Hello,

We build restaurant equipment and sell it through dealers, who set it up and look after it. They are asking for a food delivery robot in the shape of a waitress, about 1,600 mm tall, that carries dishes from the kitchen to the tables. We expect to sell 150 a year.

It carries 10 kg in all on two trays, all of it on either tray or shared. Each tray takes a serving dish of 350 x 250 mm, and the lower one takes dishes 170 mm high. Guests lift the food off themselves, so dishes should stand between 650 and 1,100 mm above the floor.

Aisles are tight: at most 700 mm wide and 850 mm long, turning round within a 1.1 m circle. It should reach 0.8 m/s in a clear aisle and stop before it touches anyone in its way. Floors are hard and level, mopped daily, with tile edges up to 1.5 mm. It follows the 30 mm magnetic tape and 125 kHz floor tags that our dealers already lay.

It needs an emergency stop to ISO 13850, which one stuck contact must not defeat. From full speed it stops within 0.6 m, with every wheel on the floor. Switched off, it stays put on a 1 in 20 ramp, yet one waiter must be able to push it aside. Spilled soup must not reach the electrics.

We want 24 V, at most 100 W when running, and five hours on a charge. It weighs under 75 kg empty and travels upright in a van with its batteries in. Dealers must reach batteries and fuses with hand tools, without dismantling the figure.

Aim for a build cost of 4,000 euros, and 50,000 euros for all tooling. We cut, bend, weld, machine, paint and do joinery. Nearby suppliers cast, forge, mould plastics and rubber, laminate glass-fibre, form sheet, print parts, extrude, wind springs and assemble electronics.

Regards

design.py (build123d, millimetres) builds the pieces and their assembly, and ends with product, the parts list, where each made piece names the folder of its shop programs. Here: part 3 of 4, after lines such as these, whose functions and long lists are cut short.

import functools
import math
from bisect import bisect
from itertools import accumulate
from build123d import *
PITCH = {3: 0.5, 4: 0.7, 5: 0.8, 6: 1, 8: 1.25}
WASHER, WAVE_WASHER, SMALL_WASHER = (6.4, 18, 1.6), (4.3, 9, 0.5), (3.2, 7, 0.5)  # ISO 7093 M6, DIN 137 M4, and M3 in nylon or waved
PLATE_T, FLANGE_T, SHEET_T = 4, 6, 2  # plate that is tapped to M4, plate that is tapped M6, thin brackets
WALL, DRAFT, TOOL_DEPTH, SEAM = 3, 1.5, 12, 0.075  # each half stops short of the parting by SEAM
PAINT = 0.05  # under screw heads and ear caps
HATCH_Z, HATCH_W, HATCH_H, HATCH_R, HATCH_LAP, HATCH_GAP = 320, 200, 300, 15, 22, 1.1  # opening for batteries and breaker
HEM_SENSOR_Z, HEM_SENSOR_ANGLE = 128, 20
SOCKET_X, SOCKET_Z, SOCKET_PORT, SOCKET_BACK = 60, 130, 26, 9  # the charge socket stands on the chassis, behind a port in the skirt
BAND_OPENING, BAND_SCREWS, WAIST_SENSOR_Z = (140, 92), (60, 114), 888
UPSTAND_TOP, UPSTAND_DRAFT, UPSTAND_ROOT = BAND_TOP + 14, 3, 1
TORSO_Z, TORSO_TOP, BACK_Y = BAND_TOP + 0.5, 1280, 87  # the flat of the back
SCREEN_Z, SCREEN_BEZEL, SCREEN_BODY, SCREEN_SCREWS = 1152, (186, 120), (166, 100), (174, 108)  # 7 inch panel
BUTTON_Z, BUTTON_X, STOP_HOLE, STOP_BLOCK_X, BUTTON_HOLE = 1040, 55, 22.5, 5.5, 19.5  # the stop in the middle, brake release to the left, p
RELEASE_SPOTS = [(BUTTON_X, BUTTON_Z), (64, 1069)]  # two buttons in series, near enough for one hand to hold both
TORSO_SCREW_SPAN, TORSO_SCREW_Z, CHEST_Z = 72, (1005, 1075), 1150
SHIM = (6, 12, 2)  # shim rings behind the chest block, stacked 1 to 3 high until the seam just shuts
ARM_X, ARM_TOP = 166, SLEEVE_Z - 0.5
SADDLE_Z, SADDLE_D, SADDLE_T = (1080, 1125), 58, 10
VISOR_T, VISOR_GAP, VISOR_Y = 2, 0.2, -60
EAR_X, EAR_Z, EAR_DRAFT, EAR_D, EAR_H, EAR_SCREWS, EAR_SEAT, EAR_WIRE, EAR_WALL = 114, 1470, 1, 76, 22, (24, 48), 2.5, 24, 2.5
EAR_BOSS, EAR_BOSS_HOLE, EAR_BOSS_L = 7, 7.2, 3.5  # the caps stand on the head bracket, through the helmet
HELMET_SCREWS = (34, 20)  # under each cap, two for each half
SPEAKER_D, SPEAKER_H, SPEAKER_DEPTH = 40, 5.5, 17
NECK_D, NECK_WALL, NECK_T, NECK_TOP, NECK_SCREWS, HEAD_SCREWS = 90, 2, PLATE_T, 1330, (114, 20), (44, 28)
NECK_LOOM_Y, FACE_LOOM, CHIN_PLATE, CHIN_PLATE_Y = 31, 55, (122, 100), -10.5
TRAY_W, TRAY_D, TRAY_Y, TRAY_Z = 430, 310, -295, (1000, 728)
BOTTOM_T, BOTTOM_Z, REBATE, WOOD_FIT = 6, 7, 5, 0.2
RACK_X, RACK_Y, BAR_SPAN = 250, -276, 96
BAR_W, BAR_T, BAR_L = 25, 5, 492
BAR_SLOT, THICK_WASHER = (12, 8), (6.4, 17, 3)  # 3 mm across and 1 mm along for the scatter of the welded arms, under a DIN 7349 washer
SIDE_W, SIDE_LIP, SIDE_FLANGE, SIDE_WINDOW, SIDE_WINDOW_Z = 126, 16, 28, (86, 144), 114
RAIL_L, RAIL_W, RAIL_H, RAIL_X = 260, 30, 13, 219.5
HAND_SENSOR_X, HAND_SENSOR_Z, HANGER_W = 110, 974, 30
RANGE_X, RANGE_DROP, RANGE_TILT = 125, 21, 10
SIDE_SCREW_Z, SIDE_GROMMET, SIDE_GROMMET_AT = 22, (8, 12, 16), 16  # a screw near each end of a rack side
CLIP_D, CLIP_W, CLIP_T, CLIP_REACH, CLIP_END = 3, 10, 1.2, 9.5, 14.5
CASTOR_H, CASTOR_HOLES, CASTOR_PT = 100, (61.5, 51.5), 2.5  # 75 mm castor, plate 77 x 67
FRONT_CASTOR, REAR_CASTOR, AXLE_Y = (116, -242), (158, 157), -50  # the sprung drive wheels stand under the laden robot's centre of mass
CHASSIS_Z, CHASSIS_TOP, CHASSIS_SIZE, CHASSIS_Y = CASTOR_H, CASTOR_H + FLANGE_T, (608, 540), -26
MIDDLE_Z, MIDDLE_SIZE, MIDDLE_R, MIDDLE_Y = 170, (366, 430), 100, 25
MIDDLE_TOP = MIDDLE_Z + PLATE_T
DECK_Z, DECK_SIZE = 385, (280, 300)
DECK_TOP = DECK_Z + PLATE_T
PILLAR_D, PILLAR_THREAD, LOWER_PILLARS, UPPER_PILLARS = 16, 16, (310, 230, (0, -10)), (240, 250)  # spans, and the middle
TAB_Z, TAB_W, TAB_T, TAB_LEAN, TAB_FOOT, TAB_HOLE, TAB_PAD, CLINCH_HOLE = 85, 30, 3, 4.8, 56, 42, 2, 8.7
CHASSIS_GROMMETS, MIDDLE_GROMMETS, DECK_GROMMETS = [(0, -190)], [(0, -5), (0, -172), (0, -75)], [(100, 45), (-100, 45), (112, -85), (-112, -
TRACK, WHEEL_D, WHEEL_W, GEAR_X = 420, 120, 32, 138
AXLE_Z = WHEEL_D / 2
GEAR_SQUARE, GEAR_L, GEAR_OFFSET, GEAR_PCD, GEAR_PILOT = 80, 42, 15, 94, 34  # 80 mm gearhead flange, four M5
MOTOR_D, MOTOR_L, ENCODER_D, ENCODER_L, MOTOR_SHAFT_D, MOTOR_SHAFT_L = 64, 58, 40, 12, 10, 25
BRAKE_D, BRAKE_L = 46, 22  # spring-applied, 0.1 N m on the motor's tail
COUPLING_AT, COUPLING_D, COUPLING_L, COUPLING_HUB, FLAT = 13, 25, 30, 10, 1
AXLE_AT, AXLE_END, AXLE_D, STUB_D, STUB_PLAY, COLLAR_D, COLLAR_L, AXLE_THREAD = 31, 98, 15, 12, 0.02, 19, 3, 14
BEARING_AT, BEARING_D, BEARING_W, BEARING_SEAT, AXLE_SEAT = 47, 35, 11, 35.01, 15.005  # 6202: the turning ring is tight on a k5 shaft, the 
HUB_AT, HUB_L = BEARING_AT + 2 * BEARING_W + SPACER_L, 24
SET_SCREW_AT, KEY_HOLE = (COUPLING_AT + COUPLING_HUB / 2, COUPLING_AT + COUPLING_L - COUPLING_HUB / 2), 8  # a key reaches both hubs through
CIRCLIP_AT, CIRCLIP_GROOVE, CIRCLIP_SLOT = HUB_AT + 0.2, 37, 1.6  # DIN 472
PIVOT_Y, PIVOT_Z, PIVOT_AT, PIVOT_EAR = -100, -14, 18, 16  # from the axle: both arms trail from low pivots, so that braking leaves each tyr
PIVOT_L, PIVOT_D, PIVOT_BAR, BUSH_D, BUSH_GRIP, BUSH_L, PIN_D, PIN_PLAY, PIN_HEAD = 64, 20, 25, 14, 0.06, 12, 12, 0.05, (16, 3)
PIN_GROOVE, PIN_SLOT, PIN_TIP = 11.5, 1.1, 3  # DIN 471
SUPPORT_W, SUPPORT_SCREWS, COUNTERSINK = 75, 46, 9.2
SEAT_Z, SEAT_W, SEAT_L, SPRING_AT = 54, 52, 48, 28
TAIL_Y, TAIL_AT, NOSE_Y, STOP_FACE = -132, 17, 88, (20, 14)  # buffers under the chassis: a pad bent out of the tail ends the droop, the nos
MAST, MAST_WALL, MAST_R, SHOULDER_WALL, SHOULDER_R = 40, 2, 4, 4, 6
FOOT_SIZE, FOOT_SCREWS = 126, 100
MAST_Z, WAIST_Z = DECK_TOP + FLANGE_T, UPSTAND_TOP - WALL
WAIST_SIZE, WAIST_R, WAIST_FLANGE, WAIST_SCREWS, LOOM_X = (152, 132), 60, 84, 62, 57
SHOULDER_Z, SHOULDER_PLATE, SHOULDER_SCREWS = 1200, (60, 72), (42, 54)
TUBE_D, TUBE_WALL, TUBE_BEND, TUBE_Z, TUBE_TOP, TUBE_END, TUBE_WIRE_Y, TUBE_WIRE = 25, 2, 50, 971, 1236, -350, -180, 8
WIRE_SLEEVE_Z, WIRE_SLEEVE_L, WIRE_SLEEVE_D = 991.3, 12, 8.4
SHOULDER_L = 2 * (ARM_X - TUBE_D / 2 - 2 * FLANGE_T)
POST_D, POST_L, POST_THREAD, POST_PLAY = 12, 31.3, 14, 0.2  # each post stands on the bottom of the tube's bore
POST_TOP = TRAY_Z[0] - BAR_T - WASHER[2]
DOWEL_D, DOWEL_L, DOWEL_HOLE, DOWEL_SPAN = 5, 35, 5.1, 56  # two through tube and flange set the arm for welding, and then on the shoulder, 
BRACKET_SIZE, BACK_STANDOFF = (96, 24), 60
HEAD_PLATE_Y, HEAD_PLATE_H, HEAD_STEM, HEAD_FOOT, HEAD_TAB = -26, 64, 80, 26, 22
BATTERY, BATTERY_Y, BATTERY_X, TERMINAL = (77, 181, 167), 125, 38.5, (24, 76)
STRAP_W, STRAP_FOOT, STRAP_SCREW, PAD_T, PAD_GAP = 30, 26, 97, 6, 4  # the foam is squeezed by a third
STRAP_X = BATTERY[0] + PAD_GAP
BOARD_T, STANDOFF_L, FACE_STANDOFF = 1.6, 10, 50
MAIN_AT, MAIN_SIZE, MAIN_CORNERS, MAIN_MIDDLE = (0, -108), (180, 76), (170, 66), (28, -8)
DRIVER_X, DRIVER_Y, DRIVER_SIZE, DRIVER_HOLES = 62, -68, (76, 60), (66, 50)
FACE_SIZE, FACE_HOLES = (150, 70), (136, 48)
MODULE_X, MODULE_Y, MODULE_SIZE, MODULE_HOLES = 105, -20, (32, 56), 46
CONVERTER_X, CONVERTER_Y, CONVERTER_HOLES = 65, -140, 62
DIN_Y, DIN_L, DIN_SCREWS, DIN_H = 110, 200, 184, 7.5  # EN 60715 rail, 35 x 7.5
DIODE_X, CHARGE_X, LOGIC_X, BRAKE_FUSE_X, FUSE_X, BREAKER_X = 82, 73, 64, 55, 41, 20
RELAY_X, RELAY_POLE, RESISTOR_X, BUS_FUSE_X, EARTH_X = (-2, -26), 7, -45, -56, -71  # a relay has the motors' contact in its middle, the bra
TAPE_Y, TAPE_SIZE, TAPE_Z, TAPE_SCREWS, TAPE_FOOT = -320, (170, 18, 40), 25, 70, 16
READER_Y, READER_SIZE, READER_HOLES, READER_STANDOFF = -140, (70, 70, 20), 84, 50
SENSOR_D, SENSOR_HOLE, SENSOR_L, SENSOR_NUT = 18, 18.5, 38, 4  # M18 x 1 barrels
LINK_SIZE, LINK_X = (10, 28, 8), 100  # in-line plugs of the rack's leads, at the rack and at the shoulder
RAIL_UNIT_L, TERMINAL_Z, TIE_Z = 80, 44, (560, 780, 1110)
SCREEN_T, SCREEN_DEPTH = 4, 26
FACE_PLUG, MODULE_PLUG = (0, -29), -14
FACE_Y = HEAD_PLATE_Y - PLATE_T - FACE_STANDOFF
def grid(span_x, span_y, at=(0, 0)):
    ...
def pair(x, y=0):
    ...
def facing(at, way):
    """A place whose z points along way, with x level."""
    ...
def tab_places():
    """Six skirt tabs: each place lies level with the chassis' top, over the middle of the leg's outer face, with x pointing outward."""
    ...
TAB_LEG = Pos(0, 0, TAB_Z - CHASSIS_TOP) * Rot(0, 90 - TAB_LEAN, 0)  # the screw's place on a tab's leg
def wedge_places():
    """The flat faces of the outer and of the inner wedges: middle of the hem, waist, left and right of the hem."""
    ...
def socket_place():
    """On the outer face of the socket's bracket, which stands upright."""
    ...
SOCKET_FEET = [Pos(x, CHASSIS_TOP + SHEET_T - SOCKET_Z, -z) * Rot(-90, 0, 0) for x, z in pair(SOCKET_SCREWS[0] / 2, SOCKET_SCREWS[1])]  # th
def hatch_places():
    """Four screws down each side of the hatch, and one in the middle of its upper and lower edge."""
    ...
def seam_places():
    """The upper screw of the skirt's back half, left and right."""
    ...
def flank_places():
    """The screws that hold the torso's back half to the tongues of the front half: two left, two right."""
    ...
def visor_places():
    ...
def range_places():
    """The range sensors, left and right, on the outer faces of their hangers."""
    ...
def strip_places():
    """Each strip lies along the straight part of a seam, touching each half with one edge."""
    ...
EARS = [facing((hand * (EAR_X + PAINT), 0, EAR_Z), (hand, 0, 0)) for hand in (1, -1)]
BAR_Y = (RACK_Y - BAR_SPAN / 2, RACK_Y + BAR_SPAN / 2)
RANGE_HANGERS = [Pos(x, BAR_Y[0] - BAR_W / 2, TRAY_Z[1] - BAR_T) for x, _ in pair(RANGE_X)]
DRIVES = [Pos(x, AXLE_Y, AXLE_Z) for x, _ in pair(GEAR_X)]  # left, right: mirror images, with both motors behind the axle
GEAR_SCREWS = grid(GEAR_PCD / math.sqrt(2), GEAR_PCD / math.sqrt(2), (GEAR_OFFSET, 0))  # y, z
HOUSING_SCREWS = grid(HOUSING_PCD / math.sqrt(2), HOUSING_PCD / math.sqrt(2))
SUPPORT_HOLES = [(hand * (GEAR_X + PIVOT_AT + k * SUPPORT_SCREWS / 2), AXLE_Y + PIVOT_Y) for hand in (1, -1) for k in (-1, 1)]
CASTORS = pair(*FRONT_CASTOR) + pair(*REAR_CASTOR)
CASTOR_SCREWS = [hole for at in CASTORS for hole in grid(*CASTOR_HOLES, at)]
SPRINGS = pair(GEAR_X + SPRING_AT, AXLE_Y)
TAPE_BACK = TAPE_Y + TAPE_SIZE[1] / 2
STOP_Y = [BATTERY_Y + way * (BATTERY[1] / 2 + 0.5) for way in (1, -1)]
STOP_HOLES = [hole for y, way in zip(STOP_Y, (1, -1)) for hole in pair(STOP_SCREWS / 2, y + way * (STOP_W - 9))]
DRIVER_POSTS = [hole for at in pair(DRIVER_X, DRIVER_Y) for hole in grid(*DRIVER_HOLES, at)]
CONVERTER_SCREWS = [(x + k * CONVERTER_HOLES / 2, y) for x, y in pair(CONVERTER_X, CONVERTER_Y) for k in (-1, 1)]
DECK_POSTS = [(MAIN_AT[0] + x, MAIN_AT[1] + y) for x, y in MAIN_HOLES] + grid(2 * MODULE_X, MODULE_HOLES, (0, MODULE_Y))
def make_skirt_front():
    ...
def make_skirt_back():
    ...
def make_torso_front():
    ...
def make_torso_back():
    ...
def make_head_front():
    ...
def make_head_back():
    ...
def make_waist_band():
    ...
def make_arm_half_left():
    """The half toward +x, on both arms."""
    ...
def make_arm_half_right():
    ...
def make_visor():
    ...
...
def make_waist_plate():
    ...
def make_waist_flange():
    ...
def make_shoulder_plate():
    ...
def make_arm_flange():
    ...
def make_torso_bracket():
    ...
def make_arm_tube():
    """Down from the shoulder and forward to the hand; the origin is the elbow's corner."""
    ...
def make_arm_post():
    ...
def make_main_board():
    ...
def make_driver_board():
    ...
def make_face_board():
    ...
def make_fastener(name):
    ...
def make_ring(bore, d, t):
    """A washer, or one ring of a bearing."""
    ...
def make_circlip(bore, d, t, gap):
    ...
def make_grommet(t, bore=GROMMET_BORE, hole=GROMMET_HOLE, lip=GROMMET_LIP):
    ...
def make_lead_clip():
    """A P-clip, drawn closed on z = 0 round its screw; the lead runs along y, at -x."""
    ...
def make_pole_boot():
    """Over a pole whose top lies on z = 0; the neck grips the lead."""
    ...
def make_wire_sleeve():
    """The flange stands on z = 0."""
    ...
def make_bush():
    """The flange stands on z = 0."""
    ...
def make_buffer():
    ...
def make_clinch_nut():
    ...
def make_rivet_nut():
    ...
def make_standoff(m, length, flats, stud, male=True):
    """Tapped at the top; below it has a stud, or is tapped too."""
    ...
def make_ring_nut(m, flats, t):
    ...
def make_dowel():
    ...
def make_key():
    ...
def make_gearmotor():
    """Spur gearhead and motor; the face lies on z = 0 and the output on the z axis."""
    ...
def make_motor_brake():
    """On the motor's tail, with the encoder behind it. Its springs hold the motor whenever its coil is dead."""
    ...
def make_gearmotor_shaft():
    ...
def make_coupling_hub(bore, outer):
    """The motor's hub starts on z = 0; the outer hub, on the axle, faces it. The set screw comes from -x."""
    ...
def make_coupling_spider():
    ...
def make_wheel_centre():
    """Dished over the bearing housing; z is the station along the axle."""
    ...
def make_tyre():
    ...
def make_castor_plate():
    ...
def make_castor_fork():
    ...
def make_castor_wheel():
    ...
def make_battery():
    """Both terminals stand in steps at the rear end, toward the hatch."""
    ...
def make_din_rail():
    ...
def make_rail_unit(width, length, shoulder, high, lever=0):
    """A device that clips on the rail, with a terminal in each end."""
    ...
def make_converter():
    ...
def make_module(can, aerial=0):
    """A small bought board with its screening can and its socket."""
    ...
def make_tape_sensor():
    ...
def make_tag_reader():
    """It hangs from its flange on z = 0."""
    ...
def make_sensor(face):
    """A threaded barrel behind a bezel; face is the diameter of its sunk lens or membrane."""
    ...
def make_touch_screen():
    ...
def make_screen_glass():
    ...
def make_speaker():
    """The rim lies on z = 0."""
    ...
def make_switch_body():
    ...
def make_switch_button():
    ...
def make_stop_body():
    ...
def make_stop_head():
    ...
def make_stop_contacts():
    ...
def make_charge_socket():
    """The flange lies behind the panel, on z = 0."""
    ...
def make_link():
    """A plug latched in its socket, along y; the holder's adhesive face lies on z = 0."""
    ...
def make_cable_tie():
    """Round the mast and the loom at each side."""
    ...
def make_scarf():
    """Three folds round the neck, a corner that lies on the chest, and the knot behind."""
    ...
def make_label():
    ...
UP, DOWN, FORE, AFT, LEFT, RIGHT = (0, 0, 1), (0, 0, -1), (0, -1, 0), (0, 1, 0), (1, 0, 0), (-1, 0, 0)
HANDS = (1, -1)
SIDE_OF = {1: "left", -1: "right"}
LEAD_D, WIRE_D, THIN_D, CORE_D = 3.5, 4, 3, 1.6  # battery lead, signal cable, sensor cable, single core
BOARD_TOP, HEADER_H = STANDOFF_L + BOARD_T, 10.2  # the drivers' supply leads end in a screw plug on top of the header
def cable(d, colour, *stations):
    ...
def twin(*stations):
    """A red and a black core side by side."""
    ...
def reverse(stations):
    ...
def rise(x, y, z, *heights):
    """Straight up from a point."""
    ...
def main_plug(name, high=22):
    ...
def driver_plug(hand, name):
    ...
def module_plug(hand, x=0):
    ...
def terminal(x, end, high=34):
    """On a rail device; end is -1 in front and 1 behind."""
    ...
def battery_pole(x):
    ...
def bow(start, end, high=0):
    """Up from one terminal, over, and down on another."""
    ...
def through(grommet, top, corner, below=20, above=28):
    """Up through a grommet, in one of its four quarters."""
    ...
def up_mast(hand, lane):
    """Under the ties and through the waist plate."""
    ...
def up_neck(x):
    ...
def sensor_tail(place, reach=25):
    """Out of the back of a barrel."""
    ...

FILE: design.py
def to_button(hand, lane, k, spot=None):
    """From the foot of the mast to the button on that side of the back, or to another spot there; k sets two cores side by side."""
    x, z = spot or (hand * BUTTON_X, BUTTON_Z)
    stations = [*up_mast(hand, lane)[:4], ((hand * (BUTTON_X + 1), 22, TORSO_SCREW_Z[0] + 8), (0, 0.5, 1)), ((x, BACK_Y - 30, z), AFT)]
    return [(Vector(at) + (k, 0, 0), way) for at, way in stations]


def power_leads():
    outer, (first, second), beside = BATTERY_X + TERMINAL[0], RELAY_X, BATTERY[0] + 14
    (x0, z0), (x1, z1) = RELEASE_SPOTS
    inlet = lambda x: [((CONVERTER_X + x, CONVERTER_Y + 34, MIDDLE_TOP + z), DOWN) for z in (50, 28)] + [((CONVERTER_X + x, CONVERTER_Y + 16, MIDDLE_TOP + 10), FORE)]
    socket = socket_place() * Pos(0, 0, -SHEET_T - 11)
    from_socket = lambda k: [((socket * Pos(-2 * k, 0)).position, -Plane(socket).z_dir), ((SOCKET_X - 6 + 4 * k, 249, MIDDLE_Z - 20), UP), ((SOCKET_X + 4 * k, 248, MIDDLE_TOP + 10), (0.3, -0.1, 1)),
                             ((beside + 4 * k, 215, 260), (0.1, -0.35, 1))]
    over_rail = lambda k: rise(beside + 4 * k, 170, 430)
    link = lambda d, a, b, end, high=10: cable(d, "red", *bow(terminal(a, end, high), terminal(b, end, high)))
    leads = [cable(LEAD_D, "black", *bow(battery_pole(BATTERY_X - TERMINAL[0]), battery_pole(TERMINAL[0] - BATTERY_X))),
             link(LEAD_D, FUSE_X, BREAKER_X, 1),
             cable(THIN_D, "red", *bow(terminal(DIODE_X, -1, 24), terminal(CHARGE_X, 1, 24))),
             *[link(LEAD_D, BREAKER_X, x, -1, high) for x, high in ((first, 10), (BRAKE_FUSE_X, 10), (LOGIC_X, 12), (CHARGE_X, 16))],
             # The motors' branch runs through both relays, with the resistor and the main board's relay across the second; so does the brakes' branch, with the release buttons across both
             link(LEAD_D, first, second, 1), link(LEAD_D, second, BUS_FUSE_X, -1, 16), link(THIN_D, second, RESISTOR_X, 1),
             link(CORE_D, BRAKE_FUSE_X, first + RELAY_POLE, 1, 16), link(CORE_D, first + RELAY_POLE, second + RELAY_POLE, -1, 20),
             cable(CORE_D, "red", *terminal(BRAKE_FUSE_X, 1, 40), ((45, 100, 495), (-0.2, -1, 0)), ((28, 35, 505), (-0.2, -1, 0.4)), *to_button(1, -1, 0.9, RELEASE_SPOTS[1])),
             cable(CORE_D, "red", ((x0 + 0.9, BACK_Y - 30, z0), FORE), (((x0 + x1) / 2, BACK_Y - 42, (z0 + z1) / 2), (x1 - x0, 0, z1 - z0)), ((x1 - 0.9, BACK_Y - 30, z1), AFT)),
             cable(CORE_D, "red", *terminal(second + RELAY_POLE, 1, 44), ((-5, 100, 500), (0.5, -1, 0)), ((26, 40, 508), (0.1, -1, 0.4)), *to_button(1, -1, -0.9)),
             cable(CORE_D, "red", *terminal(LOGIC_X, 1, 40), ((30, 100, 495), (-0.6, -1, 0)), ((-24, 35, 505), (-0.3, -1, 0.4)), *to_button(-1, 1, 0.9)),
             cable(CORE_D, "red", *reverse(to_button(-1, 1, -0.9)), *reverse(rise(*DECK_GROMMETS[1], DECK_TOP - 20, 60)), ((-104, 0, 310), (0, -0.5, -1)), *inlet(8)),
             cable(THIN_D, "black", *bow(terminal(EARTH_X, -1), through(DECK_GROMMETS[1], DECK_TOP, 2)), ((-100, 0, 300), (0, -0.5, -1)), *inlet(-8)),
             cable(THIN_D, "grey", *from_socket(0), *over_rail(0), ((40, 125, 505), (-1, -0.6, 0)), ((-52, 20, 480), FORE), *reverse(main_plug("charge", 30)))]
    for hand, colour, pole, feed, grommet in ((1, "red", FUSE_X, DIODE_X, DECK_GROMMETS[0]), (-1, "black", EARTH_X, EARTH_X, DECK_GROMMETS[1])):
        hole = through(grommet, DECK_TOP, 1 + (hand < 0) * 2, 10)
        leads.append(cable(LEAD_D, colour, *battery_pole(hand * outer), ((hand * (outer + 6), BATTERY_Y + TERMINAL[1] - 20, DECK_Z - 20), (0.3 * hand, -1, 0)),
                           ((hole[0][0][0], grommet[1] + 22, DECK_Z - 22), FORE), *bow(hole, terminal(pole, -1))))
        for k, (source, paint) in enumerate(((terminal(second, -1, 45), "red"), (terminal(EARTH_X, 1, 45), "black"))):
            plug = [((x + 5 * k - 2.5, y, z + HEADER_H), way) for (x, y, z), way in driver_plug(hand, "supply")]
            leads.append(cable(LEAD_D, paint, *bow(source, through(grommet, DECK_TOP, k + (hand > 0) * 2)), ((hand * (96 + 5 * k), -5, 280), (0, -0.6, -1)), *reverse(plug)))
        leads.append(cable(THIN_D, colour, *from_socket(hand), *bow(over_rail(hand), terminal(feed, 1, 24 + 20 * (hand < 0)))))
        for k, (source, paint) in enumerate(((second + RELAY_POLE, "red"), (EARTH_X - 6, "black"))):
            corner, brake = k + (hand > 0) * 2, (hand * (GEAR_X - GEAR_L - MOTOR_L - BRAKE_L / 2) + 4 * k - 2, AXLE_Y + GEAR_OFFSET, AXLE_Z + BRAKE_D / 2)
            leads.append(cable(CORE_D, paint, *bow(terminal(source, 1, 20 + 3 * corner), through(DECK_GROMMETS[4], DECK_TOP, corner)), ((-108, 2 * corner, 300), (0.5, -0.8, -1)),
                               ((-40, 2 * corner - 50, 255), (1, -0.5, -0.6)), *reverse(through(MIDDLE_GROMMETS[2], MIDDLE_TOP, corner)), (brake, DOWN, f"{SIDE_OF[hand]} swing")))
    return leads


def relay_leads():
    """From the main board: coil and mirror contact of each relay, and a sense core from each 1 A fuse. A core of the second relay's cable runs on to the precharge resistor."""
    past_mast = lambda x: [*main_plug("relay", 30), ((x, -30, 478), (math.copysign(0.3, x), 1, 0)), ((x, 45, 490), AFT)]
    coils = [x - RELAY_POLE for x in RELAY_X]
    return [*[cable(THIN_D, "grey", *past_mast(lane), *reverse(terminal(x, -1, 24))) for x, lane in zip(coils, (-33, -37))],
            cable(CORE_D, "grey", *bow(*(terminal(x, 1, 20) for x in coils))),
            cable(CORE_D, "grey", *bow(terminal(coils[1], -1, 10), terminal(RESISTOR_X, -1, 10))),
            *[cable(CORE_D, "red", *past_mast(lane), ((x, DIN_Y, 490), AFT), *reverse(terminal(x, 1, 24))) for x, lane in ((BRAKE_FUSE_X, 38), (BUS_FUSE_X, -41))]]


def base_leads():
    left, right = DECK_GROMMETS[2:4]
    inlet = lambda hand: (hand * (CONVERTER_X - 18), CONVERTER_Y + 16, MIDDLE_TOP + 10)
    outlet = lambda hand: [((hand * CONVERTER_X, CONVERTER_Y - 16, MIDDLE_TOP + 10), FORE), ((hand * CONVERTER_X, CONVERTER_Y - 36, MIDDLE_TOP + 32), UP)]
    middle, _, *hem = wedge_places()[0]
    leads = [cable(THIN_D, "grey", (inlet(1), AFT), (Vector(inlet(1)) + (-14, 14, 0), RIGHT), (Vector(inlet(-1)) + (14, 14, 0), RIGHT), (inlet(-1), FORE)),
             cable(WIRE_D, "grey", *outlet(1), *bow(through(left, DECK_TOP, 0, 40), main_plug("supply"))),
             cable(WIRE_D, "grey", *outlet(-1), *bow(through(right, DECK_TOP, 3, 40), module_plug(1, -4), 60)),
             cable(THIN_D, "grey", *bow(main_plug("voice"), module_plug(1))), cable(THIN_D, "grey", *bow(main_plug("radio"), module_plug(-1))),
             cable(WIRE_D, "grey", *bow(main_plug("hem"), through(left, DECK_TOP, 2, 40)), ((30, -235, 195), (-0.3, -0.5, -1)), *reverse(sensor_tail(middle, 14))),
             *[cable(THIN_D, "grey", *sensor_tail(middle, 14), ((hand * 45, -258, HEM_SENSOR_Z - 4), (hand, 0.1, 0)), *reverse(sensor_tail(place, 14))) for hand, place in zip(HANDS, hem)]]
    for corner, tail in ((0, [((15, -235, 50), (0.3, -1, -0.2)), ((55, TAPE_BACK, 45), FORE)]), (1, [((-3, READER_Y - READER_SIZE[1] / 2 - 16, 56), DOWN), ((-3, READER_Y - READER_SIZE[1] / 2, 38), AFT)])):
        leads.append(cable(WIRE_D, "grey", *bow(main_plug("floor"), through(right, DECK_TOP, corner, 40)), *reverse(through(MIDDLE_GROMMETS[1], MIDDLE_TOP, 2 - 2 * corner, 10, 40)),
                           *reverse(through(CHASSIS_GROMMETS[0], CHASSIS_TOP, 2 - 2 * corner, 10, 15)), *tail))
    for hand, grommet, corner in ((1, left, 1), (-1, right, 2)):
        swing, first = f"{SIDE_OF[hand]} swing", (hand > 0) * 2
        brush, encoder = GEAR_X - GEAR_L - MOTOR_L + 12, GEAR_X - GEAR_L - MOTOR_L - BRAKE_L - ENCODER_L / 2
        leads.append(cable(WIRE_D, "grey", *bow(main_plug(f"{SIDE_OF[hand]} drive"), through(grommet, DECK_TOP, corner, 40)), *reverse(driver_plug(hand, "signal"))))
        for k, (d, plug, x, r) in enumerate(((WIRE_D, "encoder", encoder, ENCODER_D / 2), (WIRE_D, "motor", brush, MOTOR_D / 2 + 4))):
            leads.append(cable(d, "black", *bow(driver_plug(hand, plug), through(MIDDLE_GROMMETS[0], MIDDLE_TOP, first + k, 10)), ((hand * x, AXLE_Y + GEAR_OFFSET, AXLE_Z + r), DOWN, swing)))
    return leads

def body_leads():
    back = lambda x, z, depth: [((x, BACK_Y - depth - 14, z - 16), UP), ((x, BACK_Y - depth, z), AFT)]
    face = [((FACE_PLUG[0], HEAD_PLATE_Y + 6, EAR_Z - FACE_LOOM), FORE), ((FACE_PLUG[0], HEAD_PLATE_Y - 8, EAR_Z - FACE_LOOM), FORE), ((FACE_PLUG[0], FACE_Y, EAR_Z + FACE_PLUG[1]), FORE)]
    shifted = lambda stations, dx: [((x + dx, y, z), way) for (x, y, z), way in stations]
    ear = lambda hand, z: [((hand * (EAR_X - 30), 0, EAR_Z + z), (hand, 0, 0)), ((hand * (EAR_X + SPEAKER_DEPTH - SPEAKER_H), 0, EAR_Z + z), (hand, 0, 0))]
    leads = [cable(THIN_D, "grey", *main_plug("waist"), ((-15, -40, 490), (-0.7, 0.7, 1)), *up_mast(-1, -1)[:2], ((-12, -32, 850), (0.3, -0.1, 1)), *reverse(sensor_tail(wedge_places()[0][1], 4))),
             cable(WIRE_D, "grey", *main_plug("face"), *up_mast(1, 0), *up_neck(-4.5), *shifted(face, -2.5)),
             cable(THIN_D, "grey", *module_plug(1, -4), *up_mast(1, 1), *up_neck(0), *shifted(face, 2.5)),
             *twin(*module_plug(1, 4), *up_mast(1, 2), *up_neck(4.5), *ear(1, -2)),
             *twin(*reverse(ear(1, 2)), *ear(-1, 2)),
             *[core for x, _ in pair(STOP_BLOCK_X) for core in twin(*main_plug("stop"), *shifted(up_mast(-1, 2)[:4], x / 4), ((x - 32, 40, 984), (1, 0.4, 0)), ((x, BACK_Y - 39, BUTTON_Z - 19), UP))],
             cable(WIRE_D, "grey", *main_plug("screen"), *up_mast(-1, 0), *back(-55, SCREEN_Z + 20, SCREEN_DEPTH))]
    # Each arm's lead is in three lengths. The middle one is drawn through its arm on the bench, with bare contacts, and gets its housings afterwards;
    # the last forks at its plug, to the hand's sensor and down the rack's side to the range sensor
    half, off = LINK_SIZE[1] / 2, LINK_SIZE[2] / 2 - 1
    for hand in HANDS:
        x, bar, sensor, lane = hand * ARM_X, SHOULDER_Z + SHOULDER_PLATE[1] / 2 + 5, hand * HAND_SENSOR_X, -DOWEL_D - 1
        shoulder = lambda end: ((hand * LINK_X, -MAST / 2 - off, SHOULDER_Z + end * half), UP)
        rack = lambda end: ((sensor, BAR_Y[1] + end * half, TRAY_Z[0] - BAR_T - off), FORE)
        leads += [cable(THIN_D, "grey", *main_plug(f"{SIDE_OF[hand]} hand"), *up_mast(hand, -2), ((hand * 62, -14, CHEST_Z + 5), (hand, -0.3, 0.6)), shoulder(-1)),
                  cable(THIN_D, "grey", shoulder(1), ((hand * 122, -14, bar - 2), (hand, 0.4, 0.2)), ((hand * (ARM_X - 12), lane, bar), (hand, 0, 0)), ((x, lane, bar - 12), DOWN),
                        ((x, lane, SHOULDER_Z - DOWEL_SPAN), DOWN), ((x, 0, TUBE_Z + TUBE_BEND), DOWN), ((x, -TUBE_BEND, TUBE_Z), FORE), ((x, TUBE_WIRE_Y + 12, TUBE_Z - 3), FORE),
                        *rise(x, TUBE_WIRE_Y, TUBE_Z + 9, 11), ((x - hand * 11, TUBE_WIRE_Y, TRAY_Z[0] + 2), (-hand, 0, 0)), rack(1)),
                  cable(THIN_D, "grey", rack(-1), ((sensor, BAR_Y[0] - BAR_W / 2 - SHEET_T + SENSOR_L, HAND_SENSOR_Z), FORE))]
        wall, (upper, lower) = hand * (RACK_X - SHEET_T - CLIP_T - CLIP_D / 2), (TRAY_Z[1] + z for _, z in SIDE_SCREWS)
        clip, post = RACK_Y - CLIP_REACH, RACK_Y - SIDE_W / 2 + 8
        in_clip = lambda z: [((wall, clip, z + end * CLIP_W / 2), DOWN) for end in (1, -1)]
        leads.append(cable(THIN_D, "grey", rack(-1), ((hand * (ARM_X - 34), clip + 6, TRAY_Z[0] - 4), (hand, -0.3, 0)), ((hand * (ARM_X + 24), clip, TRAY_Z[0] - 4), (hand, 0, 0)),
                           ((hand * (RACK_X - 22), clip, upper + 16), (hand, 0, 0)), *in_clip(upper), ((wall, post, upper - 55), DOWN), ((wall, post, lower + 36), DOWN),
                           ((wall, (post + clip) / 2, lower + 16), AFT), *in_clip(lower), ((hand * (RACK_X - SIDE_GROMMET_AT + 0.5), RACK_Y - 1, TRAY_Z[1] + 1), (-0.4 * hand, 0.25, -1)),
                           ((hand * (RANGE_X + 50), RACK_Y + 4, TRAY_Z[1] - 18), (-hand, 0, 0)), *reverse(sensor_tail(range_places()[hand < 0], 4))))
    return leads


def harness():
    return power_leads() + relay_leads() + base_leads() + body_leads()


# ---- Where the repeated parts sit

FLIP = Rot(180, 0, 0)


def above(spots, z):
    return [Pos(x, y, z) for x, y in spots]


def below(spots, z):
    return [Pos(x, y, z) * FLIP for x, y in spots]


def lifted(places, z):
    return [place * Pos(0, 0, z) for place in places]


def behind(places, t):
    """On the far side of a wall."""
    return [place * Pos(0, 0, -t) * FLIP for place in places]


def spread(places, spots, z=0):
    return [place * Pos(x, y, z) for place in places for x, y in spots]


def on_back(x, z):
    return facing((x, BACK_Y, z), AFT)


@functools.cache
def seats():
    """The places of the copies of each repeated part; z points the way from which it comes."""
    axles = [drive * Rot(0, 90 * hand, 0) for drive, hand in zip(DRIVES, HANDS)]
    pivots = [drive * Pos(hand * PIVOT_AT, PIVOT_Y, PIVOT_Z) * Rot(0, 90 * hand, 0) for drive, hand in zip(DRIVES, HANDS)]
    pins, legs = lifted(pivots, SUPPORT_W / 2), [tab * TAB_LEG for tab in tab_places()]
    shoulders = [facing((hand * SHOULDER_L / 2, 0, SHOULDER_Z), (hand, 0, 0)) for hand in HANDS]
    hangers = [facing((x, BAR_Y[0] - BAR_W / 2, HAND_SENSOR_Z), FORE) for x, _ in pair(HAND_SENSOR_X)]
    brackets = [facing((0, MAST / 2, z), AFT) for z in TORSO_SCREW_Z]
    chest = spread([facing((0, -MAST / 2, CHEST_Z), AFT)], pair(TORSO_SCREW_SPAN / 2))
    face = spread([facing((0, HEAD_PLATE_Y - PLATE_T, EAR_Z), FORE)], grid(*FACE_HOLES))
    screen = spread([on_back(0, SCREEN_Z)], grid(*SCREEN_SCREWS))
    posts = above(DRIVER_POSTS, MIDDLE_TOP) + above(DECK_POSTS, DECK_TOP)
    band, hatch, seam = above(grid(*BAND_SCREWS), UPSTAND_TOP + PAINT), lifted(hatch_places(), HATCH_GAP + WALL + PAINT), lifted(seam_places() + flank_places(), PAINT)
    outer, inner = wedge_places()
    hands = [(x, y) for x, _ in pair(ARM_X) for y in BAR_Y]
    sides = [facing((hand * RACK_X, RACK_Y, TRAY_Z[1]), (-hand, 0, 0)) for hand in HANDS]
    clips = [place * Rot(0, 0, 90 + 90 * hand) for side, hand in zip(sides, HANDS) for place in spread([side], SIDE_SCREWS, SHEET_T)]
    return {
        "Axle": axles, "Castor": [at * Rot(0, 0, -90) for at in above(CASTORS, CHASSIS_Z)], "Pivot pin": pins, "Shoulder plate": shoulders, "Sensor hanger": hangers,
        "Torso bracket": brackets + [facing((0, -MAST / 2, CHEST_Z), FORE)],
        "Castor screw": below(CASTOR_SCREWS, CHASSIS_Z - CASTOR_PT),
        "Pillar screw": below(grid(*LOWER_PILLARS), CHASSIS_Z) + below(grid(*UPPER_PILLARS), MIDDLE_Z) + above(grid(*LOWER_PILLARS), MIDDLE_TOP) + above(grid(*UPPER_PILLARS), DECK_TOP),
        "Tab washer": spread(tab_places(), [(-TAB_HOLE, 0)], TAB_T),
        "Tab screw": spread(tab_places(), [(-TAB_HOLE, 0)], TAB_T + WASHER[2]),
        "Socket screw": [socket_place() * foot for foot in SOCKET_FEET],
        "Tab pad": legs,
        "Tab nut": behind(legs, TAB_T),
        "Seam insert": lifted(seam_places() + flank_places(), -WALL - 0.2),
        "Seam screw": lifted(seam, WAVE_WASHER[2]),
        "Plate grommet": above(MIDDLE_GROMMETS, MIDDLE_TOP) + above(DECK_GROMMETS, DECK_TOP) + [Pos(0, NECK_LOOM_Y, NECK_Z), Pos(0, 0, NECK_TOP)]
        + lifted(EARS, -EAR_BOSS_L) + [facing((0, HEAD_PLATE_Y - PLATE_T, EAR_Z - FACE_LOOM), FORE)],
        "Thick grommet": above(CHASSIS_GROMMETS, CHASSIS_TOP) + above(pair(LOOM_X), WAIST_Z),
        "Skirt washer": lifted(legs, TAB_PAD + WALL + PAINT),
        "Skirt screw": lifted(legs, TAB_PAD + WALL + PAINT + WASHER[2]),
        "Support screw": below(SUPPORT_HOLES, CHASSIS_Z - PLATE_T),
        "Pivot tube": lifted(pivots, -PIVOT_L / 2),
        "Pivot bush": [end * Pos(0, 0, PIVOT_L / 2) for pivot in pivots for end in (pivot, pivot * FLIP)],
        "Pin circlip": behind(pins, PIN_CLIP + 0.05),
        "Spring guide": above(SPRINGS, AXLE_Z + SEAT_Z) + below(SPRINGS, MIDDLE_Z),
        "Guide screw": below(SPRINGS, AXLE_Z + SEAT_Z - PLATE_T) + above(SPRINGS, MIDDLE_TOP),
        "Buffer": above(pair(GEAR_X + TAIL_AT, AXLE_Y + TAIL_Y) + pair(GEAR_X + PLATE_T / 2, AXLE_Y + NOSE_Y), CHASSIS_Z),
        "Housing screw, thread lock": behind(spread(axles, HOUSING_SCREWS), 0),
        "Motor screw": spread(axles, [(z, y) for y, z in GEAR_SCREWS], PLATE_T),
        "Coupling screw": [axle * facing((FLAT - d / 2 - 6, 0, z), RIGHT) for axle in axles for d, z in zip((MOTOR_SHAFT_D, STUB_D), SET_SCREW_AT)],
        "Bearing": [axle * Pos(0, 0, z) for axle in axles for z in (BEARING_AT, HUB_AT - BEARING_W)],
        "Wheel washer": lifted(axles, HUB_AT + HUB_L),
        "Wheel screw, thread lock": lifted(axles, HUB_AT + HUB_L + PLATE_T),
        "Bracket screw": [facing((x, TAPE_BACK + SHEET_T, CHASSIS_Z - TAPE_DROP), AFT) for x, _ in pair(TAPE_SCREWS / 2)] + below(pair(TAPE_SCREWS / 2, TAPE_BACK + TAPE_FOOT), CHASSIS_Z - SHEET_T),
        "Reader standoff": below(pair(READER_HOLES / 2, READER_Y), CHASSIS_Z),
        "Reader screw": below(pair(READER_HOLES / 2, READER_Y), CHASSIS_Z - READER_STANDOFF - 3),
        "Converter screw": above(CONVERTER_SCREWS, MIDDLE_TOP + 3),
        "Rail screw": above(pair(DIN_SCREWS / 2, DIN_Y), DECK_TOP + 1),
        "Battery pad": [Pos(0, BATTERY_Y, MIDDLE_TOP + BATTERY[2] + PAD_GAP) * FLIP, *(Pos(hand * STRAP_X, BATTERY_Y, MIDDLE_TOP + BATTERY[2] / 2) * Rot(0, -90 * hand, 0) for hand in HANDS)],
        "Battery screw": above(STOP_HOLES + pair(STRAP_SCREW, BATTERY_Y), MIDDLE_TOP + SHEET_T),
        "Board standoff": posts,
        "Face standoff": face,
        "Board screw": lifted(posts, STANDOFF_L + BOARD_T) + lifted(face, FACE_STANDOFF + BOARD_T),
        "Mast screw": above(grid(FOOT_SCREWS, FOOT_SCREWS), MAST_Z),
        "Mast nut": below(grid(FOOT_SCREWS, FOOT_SCREWS), DECK_Z),
        "Waist screw": above(grid(WAIST_SCREWS, WAIST_SCREWS), WAIST_Z + FLANGE_T),
        "Wave washer": band + hatch + seam,
        "Band screw": lifted(band, WAVE_WASHER[2]),
        "Rivet nut": hatch_places(),
        "Hatch screw": lifted(hatch, WAVE_WASHER[2]),
        "Sensor wedge": outer + inner,
        "Ultrasonic sensor": outer[:2],
        "Infrared sensor": outer[2:] + lifted(hangers, SHEET_T),
        "Range sensor": range_places(),
        "Sensor nut": inner + behind(hangers, 0) + behind(range_places(), SHEET_T),
        "Rack side": sides,
        "Rack grommet": [side * SIDE_HOLE for side in sides],
        "Lead clip": clips,
        "Clip screw": behind(clips, SHEET_T),
        "Clip nut": lifted(clips, 2 * CLIP_T),
        "Pole boot": above([(x + u, BATTERY_Y + v) for x, _ in pair(BATTERY_X) for u, v in pair(*TERMINAL)], MIDDLE_TOP + BATTERY[2]),
        "Lead plug": [facing((x, -MAST / 2, SHOULDER_Z), FORE) for x, _ in pair(LINK_X)] + below(pair(HAND_SENSOR_X, BAR_Y[1]), TRAY_Z[0] - BAR_T),
        "Arm dowel": spread(shoulders, DOWELS, 2 * FLANGE_T + TUBE_D - DOWEL_L),
        "Shoulder screw": spread(shoulders, grid(*SHOULDER_SCREWS), 2 * FLANGE_T),
        "Arm post": above(hands, POST_TOP - POST_L),
        "Arm saddle": [Pos(x, 0, z) * Rot(0, 0, turn) for x, _ in pair(ARM_X) for turn in (0, 180) for z in SADDLE_Z],
        "Post washer": above(hands, POST_TOP),  # changed or stacked until the tray is level
        "Rack washer": above(hands, TRAY_Z[0]),
        "Rack screw": above(hands, TRAY_Z[0] + THICK_WASHER[2]),
        "Chest shim": lifted(chest, -PLATE_T - SHIM[2]),
        "Chest insert": lifted(chest, -PLATE_T - SHIM[2]),
        "Chest screw": chest,
        "Back standoff": spread(brackets, pair(TORSO_SCREW_SPAN / 2), PLATE_T),
        "Standoff screw": behind(spread(brackets, pair(TORSO_SCREW_SPAN / 2)), 0),
        "Back washer": spread(brackets, pair(TORSO_SCREW_SPAN / 2), BACK_Y - MAST / 2),
        "Back screw": spread(brackets, pair(TORSO_SCREW_SPAN / 2), BACK_Y - MAST / 2 + WASHER[2]),
        "Screen screw": lifted(screen, SCREEN_T),
        "Screen nut": behind(screen, WALL),
        "Neck screw": above(grid(*NECK_SCREWS), NECK_Z),
        "Head screw": above(grid(*HEAD_SCREWS), NECK_TOP + PLATE_T),
        "Helmet washer": spread(EARS, grid(*HELMET_SCREWS)),
        "Helmet screw": spread(EARS, grid(*HELMET_SCREWS), SMALL_WASHER[2]),
        "Visor washer": lifted(visor_places(), VISOR_GAP + VISOR_T),
        "Visor screw": lifted(visor_places(), VISOR_GAP + VISOR_T + SMALL_WASHER[2]),
        "Visor nut": behind(visor_places(), WALL),
        "Ear screw": spread(EARS, grid(*EAR_SCREWS), EAR_SEAT),
    }


if __name__ == "__main__":
    AT = seats()
    axles, castors = AT["Axle"], AT["Castor"]
    stop, power = (on_back(x, BUTTON_Z) for x in (0, -BUTTON_X))
    releases = [on_back(*spot) for spot in RELEASE_SPOTS]
    screen, socket = on_back(0, SCREEN_Z), socket_place()
    on_rail = lambda x: Pos(x, DIN_Y, DECK_TOP)
    screw = make_fastener
    assembly = Compound(children=[
        Pos(0, 0, CHASSIS_Z) * make_chassis_plate(),  # Chassis plate-1
        Pos(0, MIDDLE_Y, MIDDLE_Z) * make_middle_deck(),  # Middle deck-1
        Pos(0, 0, DECK_Z) * make_top_deck(),  # Top deck-1
        *[at * make_lower_pillar() for at in above(grid(*LOWER_PILLARS), CHASSIS_TOP)],  # Lower pillar
        *[at * make_upper_pillar() for at in above(grid(*UPPER_PILLARS), MIDDLE_TOP)],  # Upper pillar
        *[at * screw("Pillar screw") for at in AT["Pillar screw"]],  # Pillar screw
        *[at * make_castor_plate() for at in above(CASTORS, CHASSIS_Z)],  # Castor plate
        *[at * make_castor_fork() for at in castors],  # Castor fork
        *[at * make_castor_wheel() for at in castors],  # Castor wheel
        *[at * screw("Castor screw") for at in AT["Castor screw"]],  # Castor screw
        *[at * make_skirt_tab() for at in tab_places()],  # Skirt tab
        *[at * make_ring(*WASHER) for at in AT["Tab washer"]],  # Tab washer
        *[at * screw("Tab screw") for at in AT["Tab screw"]],  # Tab screw
        *[at * make_ring(6, 18, TAB_PAD) for at in AT["Tab pad"]],  # Tab pad
        *[at * make_clinch_nut() for at in AT["Tab nut"]],  # Tab nut
        *[at * make_grommet(PLATE_T) for at in AT["Plate grommet"]],  # Plate grommet
        *[at * make_grommet(FLANGE_T) for at in AT["Thick grommet"]],  # Thick grommet

        *[at * make_pivot_support() for at in below(pair(GEAR_X + PIVOT_AT, AXLE_Y + PIVOT_Y), CHASSIS_Z)],  # Pivot support
        *[at * screw("Support screw") for at in AT["Support screw"]],  # Support screw
        *[at * make_pivot_pin() for at in AT["Pivot pin"]],  # Pivot pin
        *[at * make_circlip(PIN_GROOVE, 16, 1, 3) for at in AT["Pin circlip"]],  # Pin circlip
        DRIVES[0] * make_swing_arm_left(),  # Swing arm left-1
        DRIVES[1] * make_swing_arm_right(),  # Swing arm right-1
        *[at * make_pivot_tube() for at in AT["Pivot tube"]],  # Pivot tube
        *[at * make_bush() for at in AT["Pivot bush"]],  # Pivot bush
        *[at * make_spring_guide() for at in AT["Spring guide"]],  # Spring guide
        *[at * screw("Guide screw") for at in AT["Guide screw"]],  # Guide screw
        *[at * make_spring() for at in AT["Spring guide"][:2]],  # Spring
        *[at * make_buffer() for at in AT["Buffer"]],  # Buffer
        *[at * make_gearmotor() for at in axles],  # Gearmotor
        *[at * make_motor_brake() for at in axles],  # Motor brake
        *[at * make_gearmotor_shaft() for at in axles],  # Gearmotor shaft
        *[at * screw("Motor screw") for at in AT["Motor screw"]],  # Motor screw
        *[at * make_coupling_hub(MOTOR_SHAFT_D, 0) for at in lifted(axles, COUPLING_AT)],  # Motor hub
        *[at * make_coupling_spider() for at in lifted(axles, COUPLING_AT)],  # Coupling spider
        *[at * make_coupling_hub(STUB_D, 1) for at in lifted(axles, COUPLING_AT)],  # Axle hub
        *[at * screw("Coupling screw") for at in AT["Coupling screw"]],  # Coupling screw
        *[at * make_bearing_housing() for at in axles],  # Bearing housing
        *[at * screw("Housing screw, thread lock") for at in AT["Housing screw, thread lock"]],  # Housing screw, thread lock
        *[at * make_axle() for at in axles],  # Axle
        *[at * make_ring(AXLE_D, 21.4, BEARING_W) for at in AT["Bearing"]],  # Bearing inner ring
        *[at * make_ring(21.6, BEARING_D, BEARING_W) for at in AT["Bearing"]],  # Bearing outer ring
        *[at * make_axle_spacer() for at in lifted(axles, BEARING_AT + BEARING_W)],  # Axle spacer
        *[at * make_circlip(30.2, CIRCLIP_GROOVE, 1.5, 8) for at in lifted(axles, CIRCLIP_AT)],  # Bore circlip
        *[at * KEYWAY.location * make_key() for at in axles],  # Wheel key
        *[at * make_wheel_centre() for at in axles],  # Wheel centre
        *[at * make_tyre() for at in axles],  # Tyre
        *[at * make_wheel_washer() for at in AT["Wheel washer"]],  # Wheel washer
        *[at * screw("Wheel screw, thread lock") for at in AT["Wheel screw, thread lock"]],  # Wheel screw, thread lock

        Pos(0, TAPE_BACK, CHASSIS_Z) * make_tape_bracket(),  # Tape bracket-1
        Pos(0, TAPE_Y, TAPE_Z) * make_tape_sensor(),  # Tape sensor-1
        *[at * screw("Bracket screw") for at in AT["Bracket screw"]],  # Bracket screw
        Pos(0, READER_Y, CHASSIS_Z - READER_STANDOFF) * make_tag_reader(),  # Tag reader-1
        *[at * make_standoff(4, READER_STANDOFF, 7, 8) for at in AT["Reader standoff"]],  # Reader standoff
        *[at * screw("Reader screw") for at in AT["Reader screw"]],  # Reader screw
        *[at * make_battery() for at in above(pair(BATTERY_X, BATTERY_Y), MIDDLE_TOP)],  # Battery
        *[at * make_pole_boot() for at in AT["Pole boot"]],  # Pole boot
        *[at * make_battery_pad() for at in AT["Battery pad"]],  # Battery pad
        Pos(0, BATTERY_Y, MIDDLE_TOP) * make_battery_strap(),  # Battery strap-1
        *[Pos(0, y, MIDDLE_TOP) * Rot(0, 0, turn) * make_battery_stop() for y, turn in zip(STOP_Y, (0, 180))],  # Battery stop
        *[at * screw("Battery screw") for at in AT["Battery screw"]],  # Battery screw
        *[at * make_driver_board() for at in above(pair(DRIVER_X, DRIVER_Y), MIDDLE_TOP + STANDOFF_L)],  # Driver board
        Pos(*MAIN_AT, DECK_TOP + STANDOFF_L) * make_main_board(),  # Main board-1
        Pos(MODULE_X, MODULE_Y, DECK_TOP + STANDOFF_L) * make_module((18, 18, 4)),  # Voice module-1
        Pos(-MODULE_X, MODULE_Y, DECK_TOP + STANDOFF_L) * make_module((16, 16, 4), 60),  # Radio module-1
        *[at * make_standoff(3, STANDOFF_L, 5.5, 6) for at in AT["Board standoff"]],  # Board standoff
        *[at * screw("Board screw") for at in AT["Board screw"]],  # Board screw
        Pos(CONVERTER_X, CONVERTER_Y, MIDDLE_TOP) * make_converter(),  # Converter 12 V-1
        Pos(-CONVERTER_X, CONVERTER_Y, MIDDLE_TOP) * make_converter(),  # Converter 5 V-1
        *[at * screw("Converter screw") for at in AT["Converter screw"]],  # Converter screw
        on_rail(0) * make_din_rail(),  # Mounting rail-1
        *[at * screw("Rail screw") for at in AT["Rail screw"]],  # Rail screw
        on_rail(FUSE_X) * make_rail_unit(17.5, RAIL_UNIT_L, TERMINAL_Z, 66),  # Fuse holder-1
        *[on_rail(x) * make_rail_unit(8, RAIL_UNIT_L, TERMINAL_Z, 56) for x in (LOGIC_X, CHARGE_X)],  # Fuse terminal
        on_rail(DIODE_X) * make_rail_unit(8, RAIL_UNIT_L, TERMINAL_Z, 50),  # Charge diode-1
        on_rail(BREAKER_X) * make_rail_unit(17.5, RAIL_UNIT_L, TERMINAL_Z, 70, 8),  # Breaker-1
        *[on_rail(x) * make_rail_unit(22.5, RAIL_UNIT_L, TERMINAL_Z, 72) for x in RELAY_X],  # Motor relay
        on_rail(RESISTOR_X) * make_rail_unit(12, RAIL_UNIT_L, TERMINAL_Z, 60),  # Precharge resistor-1
        *[on_rail(x) * make_rail_unit(8, RAIL_UNIT_L, TERMINAL_Z, 56) for x in (BRAKE_FUSE_X, BUS_FUSE_X)],  # Tap fuse
        on_rail(EARTH_X) * make_rail_unit(20, RAIL_UNIT_L, TERMINAL_Z, 50),  # Return terminal-1

        Pos(0, 0, DECK_TOP) * make_mast_foot(),  # Mast foot-1
        *[at * screw("Mast screw") for at in AT["Mast screw"]],  # Mast screw
        *[at * screw("Mast nut") for at in AT["Mast nut"]],  # Mast nut
        Pos(0, 0, MAST_Z) * make_lower_mast(),  # Lower mast-1
        Pos(0, 0, WAIST_Z - FLANGE_T) * make_waist_plate(),  # Waist plate-1
        Pos(0, 0, WAIST_Z) * make_waist_flange(),  # Waist flange-1
        *[at * screw("Waist screw") for at in AT["Waist screw"]],  # Waist screw
        Pos(0, 0, WAIST_Z + FLANGE_T) * make_upper_mast(),  # Upper mast-1
        facing((-SHOULDER_L / 2, 0, SHOULDER_Z), LEFT) * make_shoulder_bar(),  # Shoulder bar-1
        *[at * make_shoulder_plate() for at in AT["Shoulder plate"]],  # Shoulder plate
        *[at * make_torso_bracket() for at in AT["Torso bracket"]],  # Torso bracket
        *[Pos(0, 0, z) * make_cable_tie() for z in TIE_Z],  # Cable tie
        *[at * make_arm_flange() for at in lifted(AT["Shoulder plate"], FLANGE_T)],  # Arm flange
        *[at * screw("Shoulder screw") for at in AT["Shoulder screw"]],  # Shoulder screw
        *[at * make_arm_tube() for at in above(pair(ARM_X), TUBE_Z)],  # Arm tube
        *[at * make_dowel() for at in AT["Arm dowel"]],  # Arm dowel
        *[at * make_arm_post() for at in AT["Arm post"]],  # Arm post
        *[at * make_arm_saddle() for at in AT["Arm saddle"]],  # Arm saddle
        *[at * make_arm_half_left() for at in above(pair(ARM_X), 0)],  # Arm half left
        *[at * make_arm_half_right() for at in above(pair(ARM_X), 0)],  # Arm half right
        *[at * make_wire_sleeve() for at in above(pair(ARM_X, TUBE_WIRE_Y), WIRE_SLEEVE_Z)],  # Arm grommet
        *[at * make_link() for at in AT["Lead plug"]],  # Lead plug

        Pos() * make_skirt_front(),  # Skirt front-1
        Pos() * make_skirt_back(),  # Skirt back-1
        *[at * make_seam_strip() for at in strip_places()],  # Seam strip
        Pos() * make_seam_block_left(),  # Seam block left-1
        Pos() * make_seam_block_right(),  # Seam block right-1
        *[at * screw("Seam insert") for at in AT["Seam insert"]],  # Seam insert
        *[at * screw("Seam screw") for at in AT["Seam screw"]],  # Seam screw
        *[at * make_ring(*WASHER) for at in AT["Skirt washer"]],  # Skirt washer
        *[at * screw("Skirt screw") for at in AT["Skirt screw"]],  # Skirt screw
        Pos() * make_hatch(),  # Hatch-1
        Pos() * make_hatch_seal(),  # Hatch seal-1
        *[at * make_rivet_nut() for at in AT["Rivet nut"]],  # Rivet nut
        *[at * screw("Hatch screw") for at in AT["Hatch screw"]],  # Hatch screw
        Pos() * make_label(),  # Label-1
        socket * make_socket_bracket(),  # Socket bracket-1
        *[at * screw("Socket screw") for at in AT["Socket screw"]],  # Socket screw
        socket * Pos(0, 0, -SHEET_T) * make_charge_socket(),  # Charge socket-1
        socket * make_ring_nut(16, 18, 2),  # Socket nut-1
        *[at * make_sensor_wedge() for at in AT["Sensor wedge"]],  # Sensor wedge
        *[at * make_sensor(14) for at in AT["Ultrasonic sensor"]],  # Ultrasonic sensor
        *[at * make_sensor(16) for at in AT["Infrared sensor"]],  # Infrared sensor
        *[at * make_sensor(15) for at in AT["Range sensor"]],  # Range sensor
        *[at * make_ring_nut(SENSOR_D, 24, SENSOR_NUT) for at in AT["Sensor nut"]],  # Sensor nut
        Pos() * make_waist_band(),  # Waist band-1
        Pos() * make_waist_seal(),  # Waist seal-1
        Pos() * make_torso_seal(),  # Torso seal-1
        *[at * make_ring(*WAVE_WASHER) for at in AT["Wave washer"]],  # Wave washer
        *[at * screw("Band screw") for at in AT["Band screw"]],  # Band screw

        Pos() * make_torso_front(),  # Torso front-1
        Pos() * make_flank_tongue_left(),  # Flank tongue left-1
        Pos() * make_flank_tongue_right(),  # Flank tongue right-1
        *[Rot(0, 0, turn) * make_shoulder_tongue() for turn in (0, 180)],  # Shoulder tongue
        Pos() * make_chest_block(),  # Chest block-1
        *[at * make_ring(*SHIM) for at in AT["Chest shim"]],  # Chest shim
        *[at * screw("Chest insert") for at in AT["Chest insert"]],  # Chest insert
        *[at * screw("Chest screw") for at in AT["Chest screw"]],  # Chest screw
        Pos() * make_torso_back(),  # Torso back-1
        *[at * make_standoff(6, BACK_STANDOFF, 10, 12, False) for at in AT["Back standoff"]],  # Back standoff

        *[at * screw("Standoff screw") for at in AT["Standoff screw"]],  # Standoff screw
        *[at * make_ring(*WASHER) for at in AT["Back washer"]],  # Back washer
        *[at * screw("Back screw") for at in AT["Back screw"]],  # Back screw
        screen * make_touch_screen(),  # Touch screen-1
        screen * make_screen_glass(),  # Screen glass-1
        *[at * screw("Screen screw") for at in AT["Screen screw"]],  # Screen screw
        *[at * screw("Screen nut") for at in AT["Screen nut"]],  # Screen nut
        stop * make_stop_body(),  # Emergency stop body-1
        stop * make_stop_head(),  # Emergency stop head-1
        stop * make_stop_contacts(),  # Emergency stop contacts-1
        stop * Pos(0, 0, -WALL) * FLIP * make_ring(22, 29, 6),  # Emergency stop nut-1
        power * make_switch_body(),  # Power switch body-1
        power * make_switch_button(),  # Power switch button-1
        power * Pos(0, 0, -WALL) * FLIP * make_ring_nut(19, 22, 3),  # Power switch nut-1
        *[at * make_switch_body() for at in releases],  # Brake release body
        *[at * make_switch_button() for at in releases],  # Brake release button
        *[at * make_ring_nut(19, 22, 3) for at in behind(releases, WALL)],  # Brake release nut

        Pos(0, 0, NECK_Z - NECK_T) * make_neck_foot(),  # Neck foot-1
        Pos(0, 0, NECK_Z) * make_neck_tube(),  # Neck tube-1
        Pos(0, 0, NECK_TOP - NECK_T) * make_chin_plate(),  # Chin plate-1
        *[at * screw("Neck screw") for at in AT["Neck screw"]],  # Neck screw
        Pos() * make_scarf(),  # Scarf-1
        Pos(0, 0, NECK_TOP) * make_head_bracket(),  # Head bracket-1
        *[at * screw("Head screw") for at in AT["Head screw"]],  # Head screw
        *[at * make_standoff(3, FACE_STANDOFF, 5.5, 6) for at in AT["Face standoff"]],  # Face standoff
        facing((0, FACE_Y, EAR_Z), FORE) * make_face_board(),  # Face board-1
        Pos() * make_head_front(),  # Head front-1
        Pos() * make_head_back(),  # Head back-1
        Pos() * make_crown_tongue(),  # Crown tongue-1
        *[Rot(0, 0, turn) * make_jaw_tongue() for turn in (0, 180)],  # Jaw tongue
        *[at * make_ring(*SMALL_WASHER) for at in AT["Helmet washer"]],  # Helmet washer
        *[at * screw("Helmet screw") for at in AT["Helmet screw"]],  # Helmet screw
        Pos() * make_visor(),  # Visor-1
        *[at * make_ring(*SMALL_WASHER) for at in AT["Visor washer"]],  # Visor washer
        *[at * screw("Visor screw") for at in AT["Visor screw"]],  # Visor screw
        *[at * screw("Visor nut") for at in AT["Visor nut"]],  # Visor nut
        *[at * make_ear_cap() for at in EARS],  # Ear cap
        *[at * make_speaker() for at in lifted(EARS, SPEAKER_DEPTH)],  # Speaker
        *[at * screw("Ear screw") for at in AT["Ear screw"]],  # Ear screw

        *[Pos(0, y, TRAY_Z[0] - BAR_T) * make_upper_bar() for y in BAR_Y],  # Upper bar
        *[Pos(0, y, TRAY_Z[1] - BAR_T) * make_lower_bar() for y in BAR_Y],  # Lower bar
        *[at * make_rack_side() for at in AT["Rack side"]],  # Rack side
        *[Pos(hand * RAIL_X, TRAY_Y, z) * Rot(0, 0, 90 - 90 * hand) * make_tray_rail() for z in TRAY_Z for hand in HANDS],  # Tray rail
        *[at * make_sensor_hanger() for at in AT["Sensor hanger"]],  # Sensor hanger
        *[at * make_range_hanger() for at in RANGE_HANGERS],  # Range hanger
        *[at * make_grommet(SHEET_T, *SIDE_GROMMET) for at in AT["Rack grommet"]],  # Rack grommet
        *[at * make_lead_clip() for at in AT["Lead clip"]],  # Lead clip
        *[at * screw("Clip screw") for at in AT["Clip screw"]],  # Clip screw
        *[at * screw("Clip nut") for at in AT["Clip nut"]],  # Clip nut
        *[at * make_ring(*WASHER) for at in AT["Post washer"]],  # Post washer
        *[at * make_ring(*THICK_WASHER) for at in AT["Rack washer"]],  # Rack washer
        *[at * screw("Rack screw") for at in AT["Rack screw"]],  # Rack screw
        *[Pos(0, TRAY_Y, z + BOTTOM_Z + WOOD_FIT / 2) * make_tray_bottom() for z in TRAY_Z],  # Tray bottom
        *[facing((hand * TRAY_W / 2, TRAY_Y, z), (-hand, 0, 0)) * make_end_rim() for z in TRAY_Z for hand in HANDS],  # End rim
        *[facing((0, TRAY_Y + way * TRAY_D / 2, z), (0, -way, 0)) * make_long_rim() for z in TRAY_Z for way in HANDS],  # Long rim
    ])

    def named(name, *numbers):
        return [f"{name}-{n}" for n in numbers]

    def every(name, count):
        return named(name, *range(1, count + 1))

    def xyz(v):
        return [round(c, 3) for c in v]

    def way_of(place):
        return xyz(Plane(place).z_dir)

    def made(material, finish, *names):
        return {name: {"folder": name.lower().replace(" ", "_"), "material": material, "finish": finish} for name in names}

    def unit(bought, material, finish, grams, *threads):
        return {"bought": bought, "material": material, "finish": finish, "grams": grams, **({"threads": list(threads)} if threads else {})}

    def thread(d, z0, z1, pitch=None, male=False, at=(0, 0)):
        return {"male": male, "d": d, "pitch": pitch or PITCH[d], "from": [*at, z0], "to": [*at, z1]}

    def standoff(m, length, stud, flats, grams):
        return unit(f"male-female hexagon standoff M{m} x {length} + {stud}, {flats} across flats, brass", "brass", "brass", grams, thread(m, -1.5 * PITCH[m], -stud, male=True), thread(m, length, length - stud))

    def put(copies, way=None, travel=40):
        return {"put": [copies] if isinstance(copies, str) else copies, **({"from": xyz(way), "travel": travel} if way else {})}

    def fit(name, *numbers, travel=30):
        """One step for each copy, along its own axis."""
        return [put(f"{name}-{n}", way_of(AT[name][n - 1]), travel) for n in numbers or range(1, len(AT[name]) + 1)]

    def group(name, *steps):
        return {"group": name, "steps": list(steps)}

    SIDES = {1: "left", 2: "right"}
    RED, WHITE, FRAME, WOOD = "#f03818 paint", "#f4f4f2 paint", "dark grey paint", "cherry"
    MOTOR = "geared DC motor 24 V 25 W 3000 rpm, 20:1, flange 80, with spring brake 0.1 N m 24 V 4 W and encoder, suppressed"
    CASTOR, WHEEL = "swivel castor, top plate 77 x 67, 75 x 25 rubber, 60 kg", "drive wheel 120 x 32, polyurethane on aluminium, keyed bore 15"
    COUPLING, PANEL = "jaw coupling 25 x 30, bores 10 and 12, 5 N m", "touch screen 7 inch, serial, 12 V 4 W, panel mount"
    STOP, POWER = "emergency stop button, 22 mm hole, mushroom 40, latching, 2 NC 6 A", "latching power switch, 19 mm hole, 5 A"
    RELEASE = "momentary switch, 19 mm hole, 1 NO 5 A"
    SOCKET, PENNY = "charging socket GX16, 3 pins, 7 A", "large or penny washer ISO7093 M6, 18 x 1.6, zinc steel"
    ON_RAIL = ["Return terminal-1", "Tap fuse-2", "Precharge resistor-1", "Motor relay-2", "Motor relay-1", "Breaker-1", "Fuse holder-1", "Tap fuse-1", *every("Fuse terminal", 2), "Charge diode-1"]
    TORSO_TONGUES, HEAD_TONGUES = ["Flank tongue left-1", "Flank tongue right-1", *every("Shoulder tongue", 2)], ["Crown tongue-1", *every("Jaw tongue", 2)]
    barrel = thread(SENSOR_D, 0, -SENSOR_L, 1, True)

    def drive_unit(n):
        """Swing arm, bearing housing, axle, gearmotor and wheel of one side. The motor goes on by hand, while the axle is turned until the jaws find the spider."""
        side, out = SIDES[n], way_of(axles[n - 1])
        inward, a, b, four = [-c for c in out], 2 * n - 1, 2 * n, range(4 * n - 3, 4 * n + 1)
        return [
            group(f"{side} axle", put(f"Axle-{n}"), put([f"Bearing inner ring-{a}", f"Bearing outer ring-{a}"], out, 60), put(f"Axle spacer-{n}", out, 50),
                  put([f"Bearing inner ring-{b}", f"Bearing outer ring-{b}"], out), put(f"Axle hub-{n}", inward), *fit("Coupling screw", b)),
            group(f"{side} motor", put([f"Gearmotor-{n}", f"Motor brake-{n}", f"Gearmotor shaft-{n}"]), put(f"Motor hub-{n}", out), *fit("Coupling screw", a), put(f"Coupling spider-{n}", out)),
            group(f"{side} drive", put(f"Swing arm {side}-1"), put(f"Pivot tube-{n}", out, 70), *fit("Pivot bush", a, b), *fit("Spring guide", n), *fit("Guide screw", n, travel=15),
                  put(f"Bearing housing-{n}", out, 85), *fit("Housing screw, thread lock", *four), put(f"@{side} axle", out, 70), put(f"Bore circlip-{n}", out),
                  put(f"@{side} motor", inward), *fit("Motor screw", *four), put(f"Wheel key-{n}", way_of(axles[n - 1] * KEYWAY.location), 10), put([f"Wheel centre-{n}", f"Tyre-{n}"], out, 60),
                  *fit("Wheel washer", n), *fit("Wheel screw, thread lock", n)),
        ]

    def arm(n):
        saddles = range(4 * n - 3, 4 * n + 1)
        return group(f"{SIDES[n]} arm", put(f"Arm flange-{n}"), *fit("Arm dowel", 2 * n - 1, 2 * n), put(f"Arm tube-{n}", (HANDS[n - 1], 0, 0)), *fit("Arm post", 2 * n - 1, 2 * n, travel=40),
                     put(named("Arm saddle", *saddles[:2]), LEFT), put(named("Arm saddle", *saddles[2:]), RIGHT), put(f"Arm half left-{n}", LEFT, 50), put(f"Arm half right-{n}", RIGHT, 50),
                     put(f"Arm grommet-{n}", UP))

    def tray(n):
        a, b = 2 * n - 1, 2 * n
        return group(f"tray {n}", put(f"Tray bottom-{n}"), put(f"Long rim-{a}", AFT), put(f"Long rim-{b}", FORE), put(f"End rim-{a}", LEFT), put(f"End rim-{b}", RIGHT))

    product = {
        "name": "Restaurant food delivery robot",
        "yearly": 150,
